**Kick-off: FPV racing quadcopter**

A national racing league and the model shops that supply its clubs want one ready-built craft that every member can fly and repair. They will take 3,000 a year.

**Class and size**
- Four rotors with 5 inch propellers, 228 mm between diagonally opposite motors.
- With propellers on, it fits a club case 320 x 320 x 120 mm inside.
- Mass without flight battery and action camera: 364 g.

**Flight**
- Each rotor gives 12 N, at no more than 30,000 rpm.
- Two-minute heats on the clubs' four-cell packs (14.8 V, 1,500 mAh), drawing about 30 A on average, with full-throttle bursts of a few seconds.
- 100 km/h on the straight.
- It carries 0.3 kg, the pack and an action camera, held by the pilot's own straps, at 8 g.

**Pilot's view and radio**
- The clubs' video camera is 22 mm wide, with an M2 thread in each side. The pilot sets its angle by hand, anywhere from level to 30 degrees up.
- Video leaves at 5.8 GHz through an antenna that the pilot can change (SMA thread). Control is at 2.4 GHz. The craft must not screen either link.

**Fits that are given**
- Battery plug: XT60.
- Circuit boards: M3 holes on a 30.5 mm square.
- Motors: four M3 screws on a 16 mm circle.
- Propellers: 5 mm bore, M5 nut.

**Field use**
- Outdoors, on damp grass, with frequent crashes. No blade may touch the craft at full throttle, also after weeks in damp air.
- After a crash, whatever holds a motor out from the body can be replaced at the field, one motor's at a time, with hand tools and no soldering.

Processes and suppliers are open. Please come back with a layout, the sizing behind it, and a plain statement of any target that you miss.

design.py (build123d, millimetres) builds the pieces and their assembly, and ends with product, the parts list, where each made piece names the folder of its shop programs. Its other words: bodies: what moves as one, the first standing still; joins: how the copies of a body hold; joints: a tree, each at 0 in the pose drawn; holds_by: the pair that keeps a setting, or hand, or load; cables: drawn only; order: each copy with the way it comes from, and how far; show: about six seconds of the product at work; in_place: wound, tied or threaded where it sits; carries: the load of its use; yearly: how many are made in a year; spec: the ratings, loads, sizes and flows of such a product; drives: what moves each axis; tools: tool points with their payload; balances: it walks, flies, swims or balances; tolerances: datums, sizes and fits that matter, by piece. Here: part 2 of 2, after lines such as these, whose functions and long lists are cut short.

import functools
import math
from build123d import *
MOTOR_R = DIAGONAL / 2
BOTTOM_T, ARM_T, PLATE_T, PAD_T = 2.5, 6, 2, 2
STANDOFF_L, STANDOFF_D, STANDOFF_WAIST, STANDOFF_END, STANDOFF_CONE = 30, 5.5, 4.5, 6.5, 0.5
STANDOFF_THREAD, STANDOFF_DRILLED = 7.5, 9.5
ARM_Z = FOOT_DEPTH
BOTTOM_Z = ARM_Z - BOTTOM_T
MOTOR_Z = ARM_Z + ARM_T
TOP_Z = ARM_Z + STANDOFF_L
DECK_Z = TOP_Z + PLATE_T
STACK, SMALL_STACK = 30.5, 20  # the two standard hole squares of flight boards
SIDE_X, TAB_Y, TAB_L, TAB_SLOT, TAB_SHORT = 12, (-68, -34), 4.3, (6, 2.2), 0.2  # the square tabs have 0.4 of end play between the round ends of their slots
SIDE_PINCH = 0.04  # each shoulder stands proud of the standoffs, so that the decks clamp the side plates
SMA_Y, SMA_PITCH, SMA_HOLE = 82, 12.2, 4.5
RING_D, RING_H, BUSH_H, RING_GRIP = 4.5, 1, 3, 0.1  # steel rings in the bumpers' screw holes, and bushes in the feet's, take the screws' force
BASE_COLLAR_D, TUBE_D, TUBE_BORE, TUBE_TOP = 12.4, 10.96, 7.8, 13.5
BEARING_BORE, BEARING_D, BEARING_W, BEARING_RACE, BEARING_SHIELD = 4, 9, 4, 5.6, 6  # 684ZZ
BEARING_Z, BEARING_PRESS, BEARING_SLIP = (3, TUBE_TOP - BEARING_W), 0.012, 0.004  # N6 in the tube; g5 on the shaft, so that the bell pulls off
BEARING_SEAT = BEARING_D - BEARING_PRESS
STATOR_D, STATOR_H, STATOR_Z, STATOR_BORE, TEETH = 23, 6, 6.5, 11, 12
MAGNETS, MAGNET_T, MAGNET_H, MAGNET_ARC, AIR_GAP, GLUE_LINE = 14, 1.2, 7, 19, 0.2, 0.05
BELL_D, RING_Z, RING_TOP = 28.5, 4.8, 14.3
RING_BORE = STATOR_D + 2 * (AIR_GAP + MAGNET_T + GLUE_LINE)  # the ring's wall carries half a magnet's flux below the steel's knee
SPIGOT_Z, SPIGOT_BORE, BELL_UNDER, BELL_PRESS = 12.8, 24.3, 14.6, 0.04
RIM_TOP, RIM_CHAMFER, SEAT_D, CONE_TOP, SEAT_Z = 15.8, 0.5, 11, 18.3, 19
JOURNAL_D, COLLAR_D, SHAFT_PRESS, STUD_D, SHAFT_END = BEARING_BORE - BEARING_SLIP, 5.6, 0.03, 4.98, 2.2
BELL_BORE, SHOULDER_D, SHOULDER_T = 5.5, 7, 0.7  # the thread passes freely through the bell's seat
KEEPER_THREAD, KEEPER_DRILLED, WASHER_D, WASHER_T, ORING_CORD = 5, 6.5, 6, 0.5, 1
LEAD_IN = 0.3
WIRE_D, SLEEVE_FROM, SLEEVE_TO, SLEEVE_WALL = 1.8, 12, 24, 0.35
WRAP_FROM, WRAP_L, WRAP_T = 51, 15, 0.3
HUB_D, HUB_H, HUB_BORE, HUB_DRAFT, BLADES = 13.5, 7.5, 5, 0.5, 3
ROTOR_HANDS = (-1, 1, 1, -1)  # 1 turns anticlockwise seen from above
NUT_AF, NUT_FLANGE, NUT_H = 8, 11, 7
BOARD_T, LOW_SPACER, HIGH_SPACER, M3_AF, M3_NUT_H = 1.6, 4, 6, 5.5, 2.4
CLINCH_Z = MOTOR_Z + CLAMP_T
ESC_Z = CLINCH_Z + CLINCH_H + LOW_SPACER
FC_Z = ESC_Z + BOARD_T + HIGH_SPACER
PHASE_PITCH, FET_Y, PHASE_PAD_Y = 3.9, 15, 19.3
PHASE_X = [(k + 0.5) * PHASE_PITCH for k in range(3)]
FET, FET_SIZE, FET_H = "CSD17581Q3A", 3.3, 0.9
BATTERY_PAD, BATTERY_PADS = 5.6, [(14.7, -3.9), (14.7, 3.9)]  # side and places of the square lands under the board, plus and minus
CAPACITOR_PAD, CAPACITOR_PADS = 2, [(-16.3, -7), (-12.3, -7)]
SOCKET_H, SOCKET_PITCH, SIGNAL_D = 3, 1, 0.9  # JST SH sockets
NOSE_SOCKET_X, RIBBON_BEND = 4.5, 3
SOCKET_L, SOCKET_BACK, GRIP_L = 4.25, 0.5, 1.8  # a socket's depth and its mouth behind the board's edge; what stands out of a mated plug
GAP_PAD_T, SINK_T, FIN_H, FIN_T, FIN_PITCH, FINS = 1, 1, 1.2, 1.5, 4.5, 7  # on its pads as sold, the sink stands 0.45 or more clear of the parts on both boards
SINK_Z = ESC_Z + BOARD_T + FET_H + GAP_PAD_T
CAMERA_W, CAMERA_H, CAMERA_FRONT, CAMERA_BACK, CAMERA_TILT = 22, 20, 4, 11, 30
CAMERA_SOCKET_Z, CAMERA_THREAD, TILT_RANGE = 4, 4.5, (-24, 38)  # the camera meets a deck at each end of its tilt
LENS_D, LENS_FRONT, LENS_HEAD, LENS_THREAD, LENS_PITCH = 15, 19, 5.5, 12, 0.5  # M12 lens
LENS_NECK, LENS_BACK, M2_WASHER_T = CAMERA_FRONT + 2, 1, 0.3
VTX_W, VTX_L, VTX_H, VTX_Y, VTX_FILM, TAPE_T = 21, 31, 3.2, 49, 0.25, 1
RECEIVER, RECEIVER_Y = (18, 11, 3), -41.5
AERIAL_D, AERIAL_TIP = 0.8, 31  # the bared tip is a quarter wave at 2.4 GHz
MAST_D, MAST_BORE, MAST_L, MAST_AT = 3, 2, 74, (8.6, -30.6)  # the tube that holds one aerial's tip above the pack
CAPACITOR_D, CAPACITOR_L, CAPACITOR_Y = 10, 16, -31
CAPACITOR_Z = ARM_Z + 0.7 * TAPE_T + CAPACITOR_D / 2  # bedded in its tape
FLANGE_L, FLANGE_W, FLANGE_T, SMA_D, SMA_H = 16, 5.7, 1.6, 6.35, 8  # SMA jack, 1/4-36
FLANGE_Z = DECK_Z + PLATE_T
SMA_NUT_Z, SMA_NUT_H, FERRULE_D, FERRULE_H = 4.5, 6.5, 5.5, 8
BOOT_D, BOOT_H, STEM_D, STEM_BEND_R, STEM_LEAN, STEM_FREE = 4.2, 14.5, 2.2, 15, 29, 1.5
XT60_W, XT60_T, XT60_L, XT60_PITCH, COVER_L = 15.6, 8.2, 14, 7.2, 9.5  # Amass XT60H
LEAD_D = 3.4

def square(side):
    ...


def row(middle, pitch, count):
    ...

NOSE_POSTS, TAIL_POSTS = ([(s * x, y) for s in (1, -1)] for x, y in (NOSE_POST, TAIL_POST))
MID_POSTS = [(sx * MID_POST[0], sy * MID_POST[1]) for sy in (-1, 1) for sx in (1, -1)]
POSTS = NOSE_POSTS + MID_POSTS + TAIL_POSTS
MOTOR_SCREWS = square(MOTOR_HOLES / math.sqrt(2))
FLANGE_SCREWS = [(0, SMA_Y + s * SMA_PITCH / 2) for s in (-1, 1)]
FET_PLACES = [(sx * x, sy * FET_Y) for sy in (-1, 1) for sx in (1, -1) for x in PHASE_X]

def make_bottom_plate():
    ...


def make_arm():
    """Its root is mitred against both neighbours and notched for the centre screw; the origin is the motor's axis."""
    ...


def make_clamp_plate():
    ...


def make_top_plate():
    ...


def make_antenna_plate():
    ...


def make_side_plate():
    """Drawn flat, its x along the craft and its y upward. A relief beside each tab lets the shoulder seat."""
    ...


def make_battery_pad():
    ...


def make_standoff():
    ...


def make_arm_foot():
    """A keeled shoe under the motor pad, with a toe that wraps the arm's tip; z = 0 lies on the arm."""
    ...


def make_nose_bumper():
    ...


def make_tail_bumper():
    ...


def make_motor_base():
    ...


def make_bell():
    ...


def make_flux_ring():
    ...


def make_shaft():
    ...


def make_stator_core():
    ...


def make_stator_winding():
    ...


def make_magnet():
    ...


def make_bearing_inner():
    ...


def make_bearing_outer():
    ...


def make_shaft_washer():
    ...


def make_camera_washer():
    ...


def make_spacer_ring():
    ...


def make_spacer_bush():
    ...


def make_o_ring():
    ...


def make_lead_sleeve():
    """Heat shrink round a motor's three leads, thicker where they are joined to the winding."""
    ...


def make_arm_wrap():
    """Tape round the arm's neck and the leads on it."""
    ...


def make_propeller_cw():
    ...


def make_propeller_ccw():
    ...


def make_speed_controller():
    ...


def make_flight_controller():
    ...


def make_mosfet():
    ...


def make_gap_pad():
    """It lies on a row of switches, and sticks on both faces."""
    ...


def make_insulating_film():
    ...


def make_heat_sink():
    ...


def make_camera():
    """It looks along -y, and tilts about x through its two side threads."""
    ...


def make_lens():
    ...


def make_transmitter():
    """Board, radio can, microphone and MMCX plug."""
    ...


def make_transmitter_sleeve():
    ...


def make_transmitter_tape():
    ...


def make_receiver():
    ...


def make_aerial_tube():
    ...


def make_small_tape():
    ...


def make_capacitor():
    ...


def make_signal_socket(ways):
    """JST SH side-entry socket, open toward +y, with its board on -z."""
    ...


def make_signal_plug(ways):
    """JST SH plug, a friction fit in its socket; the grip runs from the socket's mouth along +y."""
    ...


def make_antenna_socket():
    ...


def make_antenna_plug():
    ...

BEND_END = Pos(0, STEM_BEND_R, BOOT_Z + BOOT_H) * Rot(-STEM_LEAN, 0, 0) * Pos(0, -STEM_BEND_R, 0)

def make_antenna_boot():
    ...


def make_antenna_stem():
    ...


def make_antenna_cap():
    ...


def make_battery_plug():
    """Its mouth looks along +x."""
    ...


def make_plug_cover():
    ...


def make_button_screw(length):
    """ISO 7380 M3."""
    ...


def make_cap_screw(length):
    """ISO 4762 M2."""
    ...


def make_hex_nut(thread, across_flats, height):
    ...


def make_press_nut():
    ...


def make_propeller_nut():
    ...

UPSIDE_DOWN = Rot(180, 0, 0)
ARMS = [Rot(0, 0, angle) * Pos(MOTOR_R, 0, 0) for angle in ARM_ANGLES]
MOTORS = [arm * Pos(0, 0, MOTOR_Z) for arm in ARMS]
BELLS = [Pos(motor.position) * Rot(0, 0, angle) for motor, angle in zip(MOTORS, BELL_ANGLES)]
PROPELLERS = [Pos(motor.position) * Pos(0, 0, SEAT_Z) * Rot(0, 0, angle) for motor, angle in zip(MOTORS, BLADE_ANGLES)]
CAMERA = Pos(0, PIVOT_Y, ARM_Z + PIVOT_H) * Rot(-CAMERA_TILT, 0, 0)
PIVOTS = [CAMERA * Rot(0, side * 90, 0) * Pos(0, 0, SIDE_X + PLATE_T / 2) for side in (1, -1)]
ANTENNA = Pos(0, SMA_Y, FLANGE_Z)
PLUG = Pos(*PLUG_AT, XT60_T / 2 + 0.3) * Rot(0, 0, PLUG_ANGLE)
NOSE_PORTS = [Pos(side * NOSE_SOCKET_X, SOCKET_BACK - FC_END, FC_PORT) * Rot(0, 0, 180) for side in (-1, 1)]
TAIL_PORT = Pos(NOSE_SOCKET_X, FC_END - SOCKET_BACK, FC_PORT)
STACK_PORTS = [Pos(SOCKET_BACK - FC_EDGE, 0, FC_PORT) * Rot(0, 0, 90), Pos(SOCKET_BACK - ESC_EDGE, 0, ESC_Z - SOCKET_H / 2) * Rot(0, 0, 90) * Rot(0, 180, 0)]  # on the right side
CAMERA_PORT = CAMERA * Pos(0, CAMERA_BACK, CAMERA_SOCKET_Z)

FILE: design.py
VTX = Pos(0, VTX_Y, ARM_Z + TAPE_T + VTX_FILM)

if __name__ == "__main__":
    arm, foot, standoff, side_plate = make_arm(), make_arm_foot(), make_standoff(), make_side_plate()
    base, bell, flux_ring, shaft = make_motor_base(), make_bell(), make_flux_ring(), make_shaft()
    core, winding, magnet = make_stator_core(), make_stator_winding(), make_magnet()
    inner, outer, washer, o_ring = make_bearing_inner(), make_bearing_outer(), make_shaft_washer(), make_o_ring()
    cw, ccw, propeller_nut = make_propeller_cw(), make_propeller_ccw(), make_propeller_nut()
    sleeve, wrap, press_nut, mosfet, gap_pad, small_tape = make_lead_sleeve(), make_arm_wrap(), make_press_nut(), make_mosfet(), make_gap_pad(), make_small_tape()
    low_spacer, high_spacer, stack_nut = (make_hex_nut(3, M3_AF, height) for height in (LOW_SPACER, HIGH_SPACER, M3_NUT_H))
    flange_nut, camera_washer, spacer_ring, spacer_bush = make_hex_nut(2, 4, 1.6), make_camera_washer(), make_spacer_ring(), make_spacer_bush()
    assembly = Compound(children=[
        Pos(0, 0, BOTTOM_Z) * make_bottom_plate(),  # Bottom plate-1
        *[place * Pos(0, 0, ARM_Z) * arm for place in ARMS],  # Arm
        Pos(0, 0, MOTOR_Z) * make_clamp_plate(),  # Clamp plate-1
        *[Pos(x, y, CLINCH_Z) * press_nut for x, y in square(STACK) + [(0, 0)]],  # Press nut
        *[Pos(x, y, BOTTOM_Z) * UPSIDE_DOWN * make_button_screw(30) for x, y in square(STACK)],  # Stack screw, thread lock
        Pos(0, 0, BOTTOM_Z) * UPSIDE_DOWN * make_button_screw(14),  # Centre screw, thread lock-1
        *[Pos(x, y, ARM_Z) * standoff for x, y in POSTS],  # Standoff
        Pos(0, 0, BOTTOM_Z) * make_nose_bumper(),  # Nose bumper-1
        Pos(0, 0, BOTTOM_Z) * make_tail_bumper(),  # Tail bumper-1
        *[Pos(x, y, BOTTOM_Z) * UPSIDE_DOWN * make_button_screw(8) for x, y in MID_POSTS],  # Frame screw, thread lock
        *[Pos(x, y, DECK_Z) * make_button_screw(8) for x, y in NOSE_POSTS + MID_POSTS],  # Frame screw, thread lock
        *[Pos(x, y, BOTTOM_Z - RING_H) * UPSIDE_DOWN * make_button_screw(10) for x, y in NOSE_POSTS + TAIL_POSTS],  # Long frame screw, thread lock
        *[Pos(x, y, FLANGE_Z) * make_button_screw(10) for x, y in TAIL_POSTS],  # Long frame screw, thread lock
        Pos(0, 0, TOP_Z) * make_top_plate(),  # Top plate-1
        Pos(0, 0, DECK_Z) * make_battery_pad(),  # Battery pad-1
        Pos(0, 0, DECK_Z) * make_antenna_plate(),  # Antenna plate-1
        *[Pos(0, 0, ARM_Z) * Plane.YZ.offset(side * SIDE_X - PLATE_T / 2).location * side_plate for side in (1, -1)],  # Side plate
        CAMERA * make_camera(),  # Camera-1
        CAMERA * Rot(90, 0, 0) * make_lens(),  # Camera lens-1
        *[place * camera_washer for place in PIVOTS],  # Camera washer
        *[place * Pos(0, 0, M2_WASHER_T) * make_cap_screw(6) for place in PIVOTS],  # Camera screw, nylon patch
        *[place * Pos(0, 0, ARM_Z) * foot for place in ARMS],  # Arm foot
        *[place * Pos(x, y, ARM_Z - BUSH_H) * spacer_bush for place in ARMS for x, y in MOTOR_SCREWS],  # Spacer bush
        *[Pos(x, y, BOTTOM_Z - RING_H) * spacer_ring for x, y in NOSE_POSTS + TAIL_POSTS],  # Spacer ring
        *[place * Pos(x, y, ARM_Z - BUSH_H) * UPSIDE_DOWN * make_button_screw(12) for place in ARMS for x, y in MOTOR_SCREWS],  # Motor screw, thread lock
        *[place * base for place in MOTORS],  # Motor base
        *[place * core for place in MOTORS],  # Motor stator
        *[place * winding for place in MOTORS],  # Motor winding
        *[place * Pos(0, 0, z) * outer for place in MOTORS for z in BEARING_Z],  # Bearing outer ring
        *[place * Pos(0, 0, z) * inner for place in MOTORS for z in BEARING_Z],  # Bearing inner ring
        *[place * bell for place in BELLS],  # Motor bell
        *[place * flux_ring for place in BELLS],  # Rotor ring
        *[place * Rot(0, 0, k * 360 / MAGNETS) * magnet for place in BELLS for k in range(MAGNETS)],  # Magnet
        *[place * shaft for place in BELLS],  # Motor shaft
        *[place * Pos(0, 0, (SHAFT_END + BEARING_Z[0]) / 2) * o_ring for place in BELLS],  # Shaft O-ring
        *[place * Pos(0, 0, SHAFT_END - WASHER_T) * washer for place in BELLS],  # Shaft washer
        *[place * Pos(0, 0, SHAFT_END - WASHER_T) * UPSIDE_DOWN * make_cap_screw(4) for place in BELLS],  # Shaft screw, thread lock
        *[place * cw for place, hand in zip(PROPELLERS, ROTOR_HANDS) if hand < 0],  # Propeller CW
        *[place * ccw for place, hand in zip(PROPELLERS, ROTOR_HANDS) if hand > 0],  # Propeller CCW
        *[place * Pos(0, 0, HUB_H) * propeller_nut for place in PROPELLERS],  # Propeller nut
        *[place * sleeve for place in MOTORS],  # Lead sleeve
        *[place * Pos(WRAP_FROM - MOTOR_R, 0, ARM_Z) * wrap for place in ARMS],  # Arm wrap
        *[Pos(x, y, ESC_Z - LOW_SPACER) * low_spacer for x, y in square(STACK)],  # Low spacer
        Pos(0, 0, ESC_Z) * make_speed_controller(),  # Speed controller-1
        *[Pos(x, y, ESC_Z + BOARD_T) * mosfet for x, y in FET_PLACES],  # MOSFET
        *[Rot(0, 0, turn) * Pos(0, FET_Y, SINK_Z - GAP_PAD_T) * gap_pad for turn in (180, 0)],  # Thermal pad
        Pos(0, 0, SINK_Z) * UPSIDE_DOWN * make_insulating_film(),  # Insulating film-1
        Pos(0, 0, SINK_Z) * make_heat_sink(),  # Heat sink-1
        *[Pos(x, y, FC_Z - HIGH_SPACER) * high_spacer for x, y in square(STACK)],  # High spacer
        Pos(0, 0, FC_Z) * make_flight_controller(),  # Flight controller-1
        *[Pos(x, y, FC_Z + BOARD_T) * stack_nut for x, y in square(STACK)],  # Stack nut
        *[place * make_signal_socket(7) for place in STACK_PORTS],  # Seven-way socket
        *[place * make_signal_socket(3) for place in NOSE_PORTS],  # Three-way socket
        TAIL_PORT * make_signal_socket(4),  # Four-way socket-1
        *[place * make_signal_plug(7) for place in STACK_PORTS],  # Seven-way plug
        *[place * make_signal_plug(3) for place in (*NOSE_PORTS, CAMERA_PORT)],  # Three-way plug
        TAIL_PORT * make_signal_plug(4),  # Four-way plug-1
        Pos(0, VTX_Y + 5, ARM_Z) * make_transmitter_tape(),  # Transmitter tape-1
        VTX * make_transmitter(),  # Video transmitter-1
        VTX * make_transmitter_sleeve(),  # Transmitter sleeve-1
        Pos(0, CAPACITOR_Y, ARM_Z) * Rot(0, 0, 90) * small_tape,  # Foam tape-1
        Pos(0, CAPACITOR_Y, CAPACITOR_Z) * Rot(90, 0, 0) * make_capacitor(),  # Capacitor-1
        Pos(0, RECEIVER_Y, TOP_Z - TAPE_T) * small_tape,  # Foam tape-2
        Pos(0, RECEIVER_Y, TOP_Z - TAPE_T - RECEIVER[2]) * make_receiver(),  # Receiver-1
        Pos(*MAST_AT, TOP_Z) * make_aerial_tube(),  # Aerial tube-1
        ANTENNA * make_antenna_socket(),  # Antenna socket-1
        *[Pos(x, y, DECK_Z) * UPSIDE_DOWN * make_cap_screw(6) for x, y in FLANGE_SCREWS],  # Socket screw, thread lock
        *[Pos(x, y, FLANGE_Z + FLANGE_T) * flange_nut for x, y in FLANGE_SCREWS],  # Socket nut
        ANTENNA * make_antenna_plug(),  # Antenna plug-1
        ANTENNA * make_antenna_boot(),  # Antenna boot-1
        ANTENNA * make_antenna_stem(),  # Antenna stem-1
        ANTENNA * BEND_END * Pos(0, 0, STEM_FREE) * make_antenna_cap(),  # Antenna cap-1
        PLUG * make_battery_plug(),  # Battery plug-1
        PLUG * make_plug_cover(),  # Plug cover-1
    ])


# ---------------------------------------------------------------- product
def point(place, x=0, y=0, z=0):
    return [round(v, 2) for v in (place * Pos(x, y, z)).position]


def copies(name, first, last=None):
    return [f"{name}-{k}" for k in range(first, (last or first) + 1)]


def thread(d, pitch, start, end, male=False):
    return {"male": male, "d": d, "pitch": pitch, "from": list(start), "to": list(end)}


def made(folder, material, finish, **more):
    return {"folder": folder, "material": material, "finish": finish, **more}


def bought(name, material, finish, grams, **more):
    return {"bought": name, "material": material, "finish": finish, "grams": grams, **more}


def nylon(name, height, grams):
    return bought(name, "PA6", "black plastic", grams, threads=[thread(3, 0.5, (0, 0, 0), (0, 0, height))])


CONNECTORS = {"Seven-way": 7, "Three-way": 3, "Four-way": 4}
SOCKETS = ["Seven-way socket-1", *copies("Three-way socket", 1, 2), "Four-way socket-1"]
BLACK = "#2b2c30"
LAMINATE = ("phenolic laminate", f"{BLACK} plastic")
GUARD = ("TPU", "#d42a35 plastic")
BLADE_NYLON = ("PA6-GF30", "#4f9cf5 plastic")  # dyed; its fibres keep the blades' length and pitch in damp air
BLUE_ANODISED = ("aluminium 7075-T6", "#6f93bd anodised")
STATOR = "wound outrunner motor stator 2306, 12 slots, 2600 KV, 40 A"
CAMERA_UNIT = "FPV camera, 1/3 inch CCD, 600 TVL, 135 degree lens, 5 to 40 V"
VTX_UNIT = "video transmitter 5.8 GHz, 25 to 800 mW, 7 to 26 V, MMCX, sleeved"
ANTENNA_UNIT = "pagoda antenna 5.8 GHz, RHCP, SMA"
PLUG_UNIT = "XT60H battery plug, 60 A, with cover"
ROTORS = ("front left rotor", "front right rotor", "rear left rotor", "rear right rotor")
GUARD_RINGS = {**{f"Arm foot-{k}": copies("Spacer bush", 4 * k - 3, 4 * k) for k in range(1, 5)}, "Nose bumper-1": copies("Spacer ring", 1, 2), "Tail bumper-1": copies("Spacer ring", 3, 4)}
PROPELLER_COPIES = ("Propeller CW-1", "Propeller CCW-1", "Propeller CCW-2", "Propeller CW-2")

pieces = {
    "Bottom plate": made("bottom_plate", "aluminium 7075-T6", f"{BLACK} anodised"),
    "Arm": bought("carbon laminate arm, 6 thick, routed to drawing", "carbon fibre", f"{BLACK} plastic", 15),
    "Clamp plate": made("clamp_plate", "aluminium 6061-T6", f"{BLACK} anodised"),
    "Top plate": made("top_plate", *LAMINATE),
    "Antenna plate": made("antenna_plate", *LAMINATE),
    "Side plate": made("side_plate", *LAMINATE),
    "Battery pad": made("battery_pad", "rubber EPDM", "black rubber"),
    "Standoff": made("standoff", "aluminium 6061-T6", "#9a8478 anodised",
                     threads=[thread(3, 0.5, (0, 0, 0), (0, 0, STANDOFF_THREAD)), thread(3, 0.5, (0, 0, STANDOFF_L), (0, 0, STANDOFF_L - STANDOFF_THREAD))]),
    "Arm foot": made("arm_foot", *GUARD),
    "Nose bumper": made("nose_bumper", *GUARD),
    "Tail bumper": made("tail_bumper", *GUARD),
    "Motor base": made("motor_base", *BLUE_ANODISED),
    "Motor bell": made("motor_bell", *BLUE_ANODISED),
    "Rotor ring": made("rotor_ring", "mild steel S235", "blackened steel"),
    "Motor shaft": made("motor_shaft", "alloy steel 42CrMo4", "steel"),
    "Propeller CW": made("propeller_cw", *BLADE_NYLON),
    "Propeller CCW": made("propeller_ccw", *BLADE_NYLON),
    "Speed controller": made("speed_controller", "FR4", "black"),
    "Flight controller": made("flight_controller", "FR4", "black"),
    "Heat sink": made("heat_sink", "aluminium 6061-T6", "#d8281e anodised"),
    "Motor stator": bought(STATOR, "electrical steel", "#33403a paint", 8.3),
    "Motor winding": bought(STATOR, "copper", "copper", 5),
    "Magnet": bought("arc magnet N52H, 4.1 x 7 x 1.2", "neodymium", "nickel", 0.26),
    "Bearing outer ring": {"bought": "BEARING 684"},
    "Bearing inner ring": {"bought": "BEARING 684"},
    "Shaft O-ring": {"bought": "ORING 4x1"},
    "Shaft washer": bought("washer 2.2 x 6 x 0.5", "stainless steel 304", "stainless steel", 0.1),
    "Shaft screw, thread lock": {"bought": "ISO4762 M2x4"},
    "Propeller nut": bought("flanged nylon-insert lock nut M5", "aluminium 7075", "chrome", 0.8, threads=[thread(5, 0.8, (0, 0, 0), (0, 0, NUT_H - 0.5))]),
    "Lead sleeve": bought("heat-shrink sleeve 6 x 12", "polyolefin", "black rubber", 0.1),
    "Arm wrap": bought("cloth tape 15 wide", "fabric", "#1c1c20 plastic", 0.2),
    "Press nut": {"bought": "CLINCH M3"},
    "Stack screw, thread lock": {"bought": "ISO7380 M3x30", "finish": "nickel"},
    "Centre screw, thread lock": {"bought": "ISO7380 M3x14", "finish": "nickel"},
    "Frame screw, thread lock": {"bought": "ISO7380 M3x8", "finish": "nickel"},
    "Long frame screw, thread lock": {"bought": "ISO7380 M3x10", "finish": "nickel"},
    "Motor screw, thread lock": {"bought": "ISO7380 M3x12", "finish": "blackened steel"},
    "Spacer ring": bought("spacer ring 3.2 x 4.5 x 1", "stainless steel 304", "stainless steel", 0.06),
    "Spacer bush": bought("spacer bush 3.2 x 4.5 x 3", "stainless steel 304", "stainless steel", 0.19),
    "Camera screw, nylon patch": {"bought": "ISO4762 M2x6", "finish": "blackened steel"},
    "Camera washer": {"bought": "ISO7089 M2", "finish": "blackened steel"},
    "Socket screw, thread lock": {"bought": "ISO4762 M2x6", "finish": "nickel"},
    "Socket nut": {"bought": "ISO4032 M2", "finish": "nickel"},
    "Low spacer": nylon("nylon hexagon standoff M3 x 4", LOW_SPACER, 0.1),
    "High spacer": nylon("nylon hexagon standoff M3 x 6", HIGH_SPACER, 0.13),
    "Stack nut": nylon("nylon nut M3", M3_NUT_H, 0.05),
    "MOSFET": bought(f"MOSFET {FET}, 30 V, 60 A", "epoxy", "black plastic", 0.03),  # the twelve high sides, under the sink; the low sides come on the board
    "Thermal pad": bought("double-sided adhesive thermal pad 23 x 4 x 1", "silicone", "grey rubber", 0.2),
    "Insulating film": bought("polyimide tape 32 x 22 x 0.1", "polyimide", "#b8741a plastic", 0.1),
    **{f"{name} socket": bought(f"JST SH socket SM{ways:02d}B-SRSS-TB", "PA6", "#e9e4d6 plastic", 0.02 * ways) for name, ways in CONNECTORS.items()},
    **{f"{name} plug": bought(f"JST SH plug SHR-{ways:02d}V-S-B", "PA6", "#e9e4d6 plastic", 0.015 * ways) for name, ways in CONNECTORS.items()},
    "Capacitor": bought("electrolytic capacitor 470 uF 35 V, low ESR, 10 x 16", "aluminium", "black plastic", 2),
    "Receiver": bought("radio receiver 2.4 GHz with two coaxial aerials 100 long, SBUS, 5 V, sleeved", "FR4", "black plastic", 1.6),
    "Aerial tube": bought("glass-fibre tube 3 x 2 x 74", "FR4", "black plastic", 0.6),
    "Foam tape": bought("double-sided foam tape 14 x 8 x 1", "foam", "black rubber", 0.05),
    "Transmitter tape": bought("double-sided foam tape 20 x 16 x 1", "foam", "#c9b48f plastic", 0.15),
    "Video transmitter": bought(VTX_UNIT, "FR4", "#d04a50 plastic", 5.5),
    "Transmitter sleeve": bought(VTX_UNIT, "PET", "clear", 0.5),
    "Camera": bought(CAMERA_UNIT, "ABS", "#8fd021 plastic", 7.5,
                     threads=[thread(2, 0.4, (s * CAMERA_W / 2, 0, 0), (s * (CAMERA_W / 2 - CAMERA_THREAD), 0, 0)) for s in (1, -1)]
                     + [thread(LENS_THREAD, LENS_PITCH, (0, -LENS_NECK, 0), (0, 0, 0))]),
    "Camera lens": bought(CAMERA_UNIT, "glass", "black plastic", 4.5, threads=[thread(LENS_THREAD, LENS_PITCH, (0, 0, LENS_BACK), (0, 0, LENS_NECK), True)]),
    "Antenna socket": bought("SMA flange socket with MMCX lead", "brass", "gold", 3,
                             threads=[thread(SMA_D, 0.706, (0, 0, SMA_NUT_Z - 1), (0, 0, SMA_H + FLANGE_T), True)]),
    "Antenna plug": bought(ANTENNA_UNIT, "brass", "gold", 3, threads=[thread(SMA_D, 0.706, (0, 0, SMA_NUT_Z), (0, 0, SMA_H + FLANGE_T))]),
    "Antenna boot": bought(ANTENNA_UNIT, "polyolefin", "black rubber", 0.8),
    "Antenna stem": bought(ANTENNA_UNIT, "copper", "tin", 0.25),
    "Antenna cap": bought(ANTENNA_UNIT, "ABS", "black plastic", 4.8),
    "Battery plug": bought(PLUG_UNIT, "PA6", "#f7b032 plastic", 3.5),
    "Plug cover": bought(PLUG_UNIT, "PA6", "#55586a plastic", 0.8),
}


def rotor_copies(k):
    return ([f"{name}-{k}" for name in ("Motor bell", "Rotor ring", "Motor shaft", "Shaft O-ring", "Shaft washer", "Shaft screw, thread lock", "Propeller nut")]
            + copies("Bearing inner ring", 2 * k - 1, 2 * k) + magnet_copies(k) + [PROPELLER_COPIES[k - 1]])


def magnet_copies(k):
    return copies("Magnet", MAGNETS * (k - 1) + 1, MAGNETS * k)


def motor_joins(k):
    # The shaft slides into both inner rings, and the O-ring under its screw preloads them.
    # The rotor ring is bonded as well as pressed
    return [[f"Motor stator-{k}", f"Motor base-{k}", "glue"], [f"Motor shaft-{k}", f"Motor bell-{k}", "press"], [f"Rotor ring-{k}", f"Motor bell-{k}", "press"],
            *[[race, f"Motor base-{k}", "press"] for race in copies("Bearing outer ring", 2 * k - 1, 2 * k)],
            *[[magnet, f"Rotor ring-{k}", "glue"] for magnet in magnet_copies(k)],
            [f"Arm wrap-{k}", f"Arm-{k}", "glue"]]


def above(*names, travel=25):
    return {"put": list(names), "from": [0, 0, 1], "travel": travel}


def below(*names, travel=25):
    return {"put": list(names), "from": [0, 0, -1], "travel": travel}


def first(*names):
    return {"put": list(names)}


def motor_steps(k):
    # When the magnets' glue has cured, the bell is balanced with putty to grade G6.3
    lower, upper = ((f"Bearing outer ring-{n}", f"Bearing inner ring-{n}") for n in (2 * k - 1, 2 * k))
    return [{"group": f"bell {k}", "steps": [first(f"Motor bell-{k}"), below(f"Motor shaft-{k}"), below(f"Rotor ring-{k}"), below(*magnet_copies(k))]},
            {"group": f"motor {k}", "steps": [first(f"Motor base-{k}"), above(*upper), below(*lower), above(f"Motor stator-{k}", f"Motor winding-{k}"), above(f"@bell {k}"),
                                              below(f"Shaft O-ring-{k}"), below(f"Shaft washer-{k}"), below(f"Shaft screw, thread lock-{k}")]}]


INSULATION = {"red": "#e8391f", "black": "#1b1b1e", "white": "#e8e8e8", "yellow": "#e6c619", "green": "#2f9e44", "orange": "#f08020"}


def wire(d, colour, points, start=None, end=None, bodies=()):
    """A lead through points, leaving along start and arriving along end; bodies names the bodies of its first points if they are not the frame."""
    points = [Vector(*p) for p in points]
    ways = [(b - p).normalized() + (p - a).normalized() for a, p, b in zip(points, points[1:], points[2:])]
    ways = [Vector(*start) if start else points[1] - points[0], *ways, Vector(*end) if end else points[-1] - points[-2]]
    owners = [*bodies, *["frame"] * len(points)]
    return {"d": d, "finish": f"{INSULATION[colour]} plastic", "through": [[body, [round(v, 2) for v in p], [round(v, 3) for v in way.normalized()]] for body, p, way in zip(owners, points, ways)]}


def phase_leads():
    """Three leads from each winding, through the sleeve and the wrap, up between standoff and spacer to the speed controller's pads."""
    leads, top = [], ESC_Z + BOARD_T + WIRE_D / 2
    for motor in MOTORS:
        sx, sy = (math.copysign(1, v) for v in tuple(motor.position)[:2])
        for lane, pad_x in zip((1, 0, -1), PHASE_X):
            v = lane * sx * sy * (WIRE_D + 0.05)
            on_arm = [(-8.8, 4.1), (-SLEEVE_FROM - 1, 2.4), (-SLEEVE_TO, 1.5), (WRAP_FROM + WRAP_L + 4 - MOTOR_R, 1.1), (WRAP_FROM - MOTOR_R, 1.1), (41 - MOTOR_R, 1.8)]
            climb = [(22 - 0.8 * lane, 22.7 + 1.9 * lane, ESC_Z - 1.2), (15.2 - 1.8 * lane, 21.3 + 1.9 * lane, top + 0.9 + 0.9 * lane),
                     (pad_x + 3.5, 20.3 + lane, top + 1.2 + 1.1 * lane), (pad_x, PHASE_PAD_Y, top)]
            leads.append(wire(WIRE_D, "black", [point(motor, u, v, z) for u, z in on_arm] + [(sx * x, sy * y, z) for x, y, z in climb]))
    return leads


def battery_leads():
    under, outward = ESC_Z - LEAD_D / 2, (PLUG.x_axis.direction)
    ways = {"red": (-1, [(28, -2.5, 17.5), (37, 5, 11), (44, 19, 8), (60, 39, 6.5)]), "black": (1, [(25, 4, 18.3), (32.5, 8.8, 11), (40, 22, 6), (55, 42.5, 5)])}
    return [wire(LEAD_D, colour, [(*pad, under), *way, point(PLUG, -COVER_L - 3, side * XT60_PITCH / 2), point(PLUG, -1, side * XT60_PITCH / 2)], (1, 0, 0), outward)
            for pad, (colour, (side, way)) in zip(BATTERY_PADS, ways.items())]


def capacitor_leads():
    ways = {"red": (-1, [(-3.2, -16, CLINCH_Z + 1.2), (-10, -10.5, CLINCH_Z + 1.6)]), "black": (1, [(1.5, -15, CLINCH_Z + 1.4), (-6, -8.3, CLINCH_Z + 2.8)])}
    return [wire(1.2, colour, [(side * 2.5, CAPACITOR_Y + CAPACITOR_L / 2, CAPACITOR_Z), *way, (*pad, ESC_Z - 0.6)], (0, 1, 0))
            for pad, (colour, (side, way)) in zip(CAPACITOR_PADS, ways.items())]


def harness(colours, way, start, end, bodies=()):
    return [wire(SIGNAL_D, colour, [Vector(*p) + Vector(shift, 0, 0) for p in way], start, end, bodies) for colour, shift in zip(colours, row(0, SOCKET_PITCH, len(colours)))]


def hanging(port, *onward):
    """A lead's way out of a plug and round a bend toward its board, then on; points are (ahead of the socket, toward the board)."""
    return [point(port, y=ahead, z=-down) for ahead, down in ((0, 0), (GRIP_L, 0), (4.6, 1.1), (5.7, 3.8), *onward)]


def stack_harness():
    """A flat ribbon with a keyed plug at each end, from under the speed controller round the stack's right side."""
    (upper_x, _, upper), (lower_x, _, lower) = (port.position for port in STACK_PORTS)
    turn = lower_x - GRIP_L
    way = [(lower_x, lower, -1, 0), (turn, lower, -1, 0), (turn - RIBBON_BEND, lower + RIBBON_BEND, 0, 1), (turn - RIBBON_BEND, upper - RIBBON_BEND, 0, 1), (turn, upper, 1, 0), (upper_x, upper, 1, 0)]
    return [{"d": SIGNAL_D, "finish": f"{INSULATION[colour]} plastic", "through": [["frame", [round(x, 2), y, round(z, 2)], [dx, 0, dz]] for x, z, dx, dz in way]}
            for colour, y in zip(("red", "black", "orange", "white", "white", "white", "white"), row(0, SOCKET_PITCH, 7))]


def receiver_aerials():
    """One leaves by the notch of the left side plate and passes through the front left arm's wrap; the other crosses under the deck and stands in its tube, square to the first."""
    beside, rest, out = 1.5 * WIRE_D + AERIAL_D, AERIAL_D / 2 + 0.05, WRAP_FROM + WRAP_L - MOTOR_R
    back = RECEIVER_Y + RECEIVER[1] / 2
    inside = [(7.8, back, RECEIVER_Z), (8.2, -32.8, 31.5), (9.8, -33.5, 24), (15, -34, 20.5)]
    on_arm = [(-72, -2, 4.4), (-68.5, beside, 2.4), (out - WRAP_L, beside, rest), (out, beside, rest),
              *[(out + 4.5, beside + 4.5 + along, rest) for along in (0, 4, AERIAL_TIP)]]
    low = inside + [point(MOTORS[0], u, v, z) for u, v, z in on_arm]
    high = [(-7.8, back, RECEIVER_Z), (-6.2, -31.6, 35.6), (0, -30.6, 35), (6, -30.6, 35.2), *[(*MAST_AT, TOP_Z + up) for up in (0, 4, MAST_L - 1)]]
    return [wire(AERIAL_D, "black", way, (0, 1, 0)) for way in (low, high)]


BIGHT = ((5.9, 8), (7.2, 11), (10, 12.2))  # slack to tilt the camera, or to lift the deck and pull the receiver's plug
RECEIVER_Z = TOP_Z - TAPE_T - RECEIVER[2] / 2
FULL_RPM, FULL_THRUST, FULL_G = 30000, 12, 8  # each rotor's speed and thrust in N, and the craft's acceleration in g
PAYLOAD_KG = 0.3  # the flight battery and an action camera, held on by the pilot's straps

product = {
    "name": "FPV racing quadcopter",
    "yearly": 3000,
    "pieces": pieces,
    "bodies": {"frame": ["Bottom plate-1"], "camera": ["Camera-1", "Camera lens-1", "Three-way plug-3", *copies("Camera screw, nylon patch", 1, 2), *copies("Camera washer", 1, 2)],
               **{name: rotor_copies(k) for k, name in enumerate(ROTORS, 1)}},
    "joins": [*[[nut, "Clamp plate-1", "press"] for nut in copies("Press nut", 1, 5)],
              *[[name, guard, "press"] for guard, rings in GUARD_RINGS.items() for name in rings],
              *[join for k in range(1, 5) for join in motor_joins(k)],
              *[[fet, "Speed controller-1", "solder"] for fet in copies("MOSFET", 1, 12)],
              *[[f"Thermal pad-{k}", other, "glue"] for k in (1, 2) for other in ("Heat sink-1", *copies("MOSFET", 6 * k - 5, 6 * k))],
              ["Insulating film-1", "Heat sink-1", "glue"],
              *[[socket, "Flight controller-1", "solder"] for socket in SOCKETS], ["Seven-way socket-2", "Speed controller-1", "solder"],
              *[[socket.replace("socket", "plug"), socket, "press"] for socket in (*SOCKETS, "Seven-way socket-2")], ["Three-way plug-3", "Camera-1", "press"],
              ["Battery pad-1", "Top plate-1", "glue"],
              ["Transmitter tape-1", "Bottom plate-1", "glue"], ["Transmitter sleeve-1", "Transmitter tape-1", "glue"],
              ["Foam tape-1", "Bottom plate-1", "glue"], ["Capacitor-1", "Foam tape-1", "glue"],
              ["Foam tape-2", "Top plate-1", "glue"], ["Receiver-1", "Foam tape-2", "glue"],
              ["Aerial tube-1", "Top plate-1", "glue"]],

    "joints": [*[{"name": name, "type": "hinge", "on": "frame", "moves": name, "at": point(motor), "axis": [0, 0, hand]} for name, motor, hand in zip(ROTORS, MOTORS, ROTOR_HANDS)],
               {"name": "camera tilt", "type": "hinge", "on": "frame", "moves": "camera", "at": point(CAMERA), "axis": [-1, 0, 0],
                "range": [angle - CAMERA_TILT for angle in TILT_RANGE], "holds_by": ["Camera-1", "Side plate-1"]}],
    # 2600 KV gives 3.7 mN m an ampere: 27 A lasting, 40 A at the peak; 30,000 rpm under the propeller's load.
    "drives": [{"joint": name, "by": [f"Motor stator-{k}", f"Rotor ring-{k}"], "rated": 0.1, "peak": 0.15, "speed": 6 * FULL_RPM} for k, name in enumerate(ROTORS, 1)],
    "tools": [{"on": "Battery pad-1", "at": [0, 0, DECK_Z + PAD_T], "payload_kg": PAYLOAD_KG}],
    "carries": [{"on": ["Battery pad-1"], "newtons": round(PAYLOAD_KG * 9.81 * FULL_G)}],
    "balances": True,
    # Rails. Battery: the pilot's 4-cell pack, 14.8 V, or 2 to 5 cells, through the XT60 plug and two 14 AWG leads to the speed controller, with the capacitor across them;
    #   30 A in usual flight; 108 A with all four motors at their rating, which empties the pack in 50 s, and 160 A for seconds (the plug bears 60 A lasting, 180 A briefly).
    #   Speed controller: 10 V, 30 mA for the gates; 5 V, 1.2 A, and 3.3 V from it for its four processors.
    #   Flight controller: 3.3 V, 0.5 A; 5 V from a 3 A converter, of which its coil passes 1.6 A and each socket 1 A
    # Motors: one 40 A bridge each on the speed controller, three 20 AWG leads; rotor position from the idle phase, braking by the bridge.
    #   The bridges bear their load only in the propellers' air stream.
    # Seven-way harness: battery, ground, 5 V (to a spare pad) and four throttle signals, between a socket on each board.
    # Camera and receiver: 5 V, ground and signal each, to the flight controller's front sockets. Gyroscope and accelerometer: on the flight controller.
    # Video transmitter: battery, ground, video and control from the other rear socket; coaxial lead to the antenna's socket.
    # Stop: the pilot disarms by radio, and a lost link cuts the motors; pulling the plug isolates the craft.
    "cables": [*battery_leads(), *capacitor_leads(), *phase_leads(), *stack_harness(), *receiver_aerials(),
               *harness(("red", "black", "yellow"), [point(CAMERA_PORT), point(CAMERA_PORT, y=GRIP_L), (-0.8, -41, 19.5), *hanging(NOSE_PORTS[0], *BIGHT)[::-1]], None, None, bodies=("camera", "camera")),
               *harness(("red", "black", "white"), [(NOSE_SOCKET_X, RECEIVER_Y + RECEIVER[1] / 2, RECEIVER_Z), *hanging(NOSE_PORTS[1], *BIGHT, (12.8, 11), (14, 8), (14.2, 1), (15.3, -2))[::-1]], (0, 1, 0), (0, 1, 0)),
               *harness(("green", "yellow", "black", "red"), [*hanging(TAIL_PORT, (7, 14)), (2.8, 28.5, ARM_Z + 4.5), (1.5, VTX_Y - VTX_L / 2 + 1, ARM_Z + 2.8)], (0, 1, 0), (0, 1, 0)),
               wire(1.8, "black", [point(VTX, 0, VTX_L / 2 + 3, 2), (0.5, 77, ARM_Z + 4), (1.5, SMA_Y, ARM_Z + 12), point(ANTENNA, 0, 0, -8)], (0, 1, 0), (0, 0, 1))],
    "order": [*[step for k in range(1, 5) for step in motor_steps(k)],
              *[{"group": guard, "steps": [first(guard), above(*rings, travel=10)]} for guard, rings in GUARD_RINGS.items()],
              {"group": "clamp", "steps": [first("Clamp plate-1"), above(*copies("Press nut", 1, 5))]},
              {"group": "sink", "steps": [first("Heat sink-1"), below("Insulating film-1"), below(*copies("Thermal pad", 1, 2))]},
              {"group": "speed controller", "steps": [first("Speed controller-1"), above(*copies("MOSFET", 1, 12)), below("Seven-way socket-2")]},
              {"group": "flight controller", "steps": [first("Flight controller-1"), above(*SOCKETS)]},
              {"group": "camera cage", "steps": [first("Camera-1", "Camera lens-1"), {"put": ["Three-way plug-3"], "from": list(CAMERA.y_axis.direction), "travel": 5},
                                                 *[{"put": [f"{name}-{k}"], "from": [side, 0, 0], "travel": 15} for name in ("Side plate", "Camera washer", "Camera screw, nylon patch") for k, side in ((1, 1), (2, -1))]]},
              {"group": "deck", "steps": [first("Top plate-1"), above("Battery pad-1"), below("Foam tape-2"), below("Receiver-1")]},
              {"group": "antenna mount", "steps": [first("Antenna plate-1"), above("Antenna socket-1"), below(*copies("Socket screw, thread lock", 1, 2)), above(*copies("Socket nut", 1, 2))]},
              first("Bottom plate-1"), *[above(name) for name in copies("Arm", 1, 4)], above("@clamp"),
              below("Centre screw, thread lock-1"), below(*copies("Stack screw, thread lock", 1, 4), travel=35),
              below("@Nose bumper-1"), below("@Tail bumper-1"), above(*copies("Standoff", 1, 8)), below(*copies("Frame screw, thread lock", 1, 4), *copies("Long frame screw, thread lock", 1, 4)),
              above(*copies("Lead sleeve", 1, 4)), *[above(f"@motor {k}") for k in range(1, 5)], *[below(f"@Arm foot-{k}") for k in range(1, 5)], below(*copies("Motor screw, thread lock", 1, 16)),
              above("Foam tape-1", "Transmitter tape-1"), above("Video transmitter-1", "Transmitter sleeve-1", travel=35),
              # Capacitor and battery lead are soldered under the speed controller first, and come in with it
              above(*copies("Low spacer", 1, 4)), above("@speed controller"), above("Capacitor-1"), {"put": ["Battery plug-1", "Plug cover-1"], "from": [1, 0, 0], "travel": 30},
              {"put": copies("Arm wrap", 1, 4), "in_place": "wound"},
              above("@sink"), above(*copies("High spacer", 1, 4)), above("@flight controller"), above(*copies("Stack nut", 1, 4)),
              *[{"put": names, "from": way, "travel": 5} for names, way in ((copies("Three-way plug", 1, 2), [0, -1, 0]), (["Four-way plug-1"], [0, 1, 0]), (copies("Seven-way plug", 1, 2), [-1, 0, 0]))],
              above("@camera cage", travel=40), above("@deck"), above(*copies("Frame screw, thread lock", 5, 10)), above("Aerial tube-1"),
              above("@antenna mount"), above(*copies("Long frame screw, thread lock", 5, 6)), above("Antenna plug-1", "Antenna boot-1", "Antenna stem-1", "Antenna cap-1"),
              above(*PROPELLER_COPIES), above(*copies("Propeller nut", 1, 4))],
    "show": [{"move": {"camera tilt": -35}, "seconds": 1}, {"move": {"camera tilt": 0}, "seconds": 1},
             {"move": {name: 360 for name in ROTORS}, "seconds": 1.2},
             {"move": {name: 3600 for name in ROTORS}, "seconds": 3, "steady": True}],
    "tolerances": {"Motor base": {"general": "ISO 2768-fH", "datums": [[BASE_COLLAR_D / 2, 0, 0], [BEARING_SEAT / 2, 0, BEARING_Z[1] + BEARING_W / 2]],
                                  "features": [{"at": [BEARING_SEAT / 2, 0, z + BEARING_W / 2], "size": "JS6", "position": 0.02, "ra": 0.8} for z in BEARING_Z]
                                  + [{"at": [TUBE_D / 2, 0, STATOR_Z + STATOR_H / 2], "size": "h6", "position": 0.02}]},
                   "Motor shaft": {"general": "ISO 2768-fH", "datums": [[COLLAR_D / 2 - LEAD_IN, 0, TUBE_TOP], [JOURNAL_D / 2, 0, BEARING_Z[1]]],
                                   "features": [{"at": [JOURNAL_D / 2, 0, BEARING_Z[1]], "size": "h5", "ra": 0.4}, {"at": [(BELL_BORE + SHAFT_PRESS) / 2, 0, BELL_UNDER + 1], "size": "h5"},
                                                {"at": [STUD_D / 2, 0, SEAT_Z + 2], "size": "h8"}, {"at": [JOURNAL_D / 2 - 2 * LEAD_IN, 0, SHAFT_END], "place": 0.03}]},
                   "Motor bell": {"general": "ISO 2768-fH", "datums": [[SHOULDER_D / 2, 0, BELL_UNDER], [BELL_BORE / 2, 0, BELL_UNDER + 1]],
                                  "features": [{"at": [BELL_BORE / 2, 0, BELL_UNDER + 1], "size": "H6"},
                                               {"at": [(RING_BORE + BELL_PRESS) / 2, 0, RING_TOP - 0.5], "size": "js6", "position": 0.02}]},
                   "Rotor ring": {"general": "ISO 2768-fH", "datums": [[(RING_BORE + BELL_D) / 4, 0, RING_TOP], [RING_BORE / 2, 0, RING_TOP - 1]],
                                  "features": [{"at": [RING_BORE / 2, 0, RING_TOP - 1], "size": "JS6"}]},
                   "Standoff": {"general": "ISO 2768-mK", "datums": [[STANDOFF_D / 2 - 2 * LEAD_IN, 0, 0]],
                                "features": [{"at": [STANDOFF_D / 2 - 2 * LEAD_IN, 0, STANDOFF_L], "place": 0.03}]},
                   "Side plate": {"general": "ISO 2768-mK", "datums": [[sum(TAB_Y) / 2, -SIDE_PINCH, PLATE_T / 2]],
                                  "features": [{"at": [sum(TAB_Y) / 2, STANDOFF_L + SIDE_PINCH, PLATE_T / 2], "place": 0.04}]}},
    "spec": {"grams": 364, "volts": 14.8, "use": "outdoor", "rpm": FULL_RPM, "mates": [["Clamp plate-1", "holes 30.5"]],
             "loads": [{"on": f"Motor bell-{k}", "newtons": FULL_THRUST, "way": [0, 0, 1], "at": point(motor, z=SEAT_Z)} for k, motor in enumerate(MOTORS, 1)]},
}
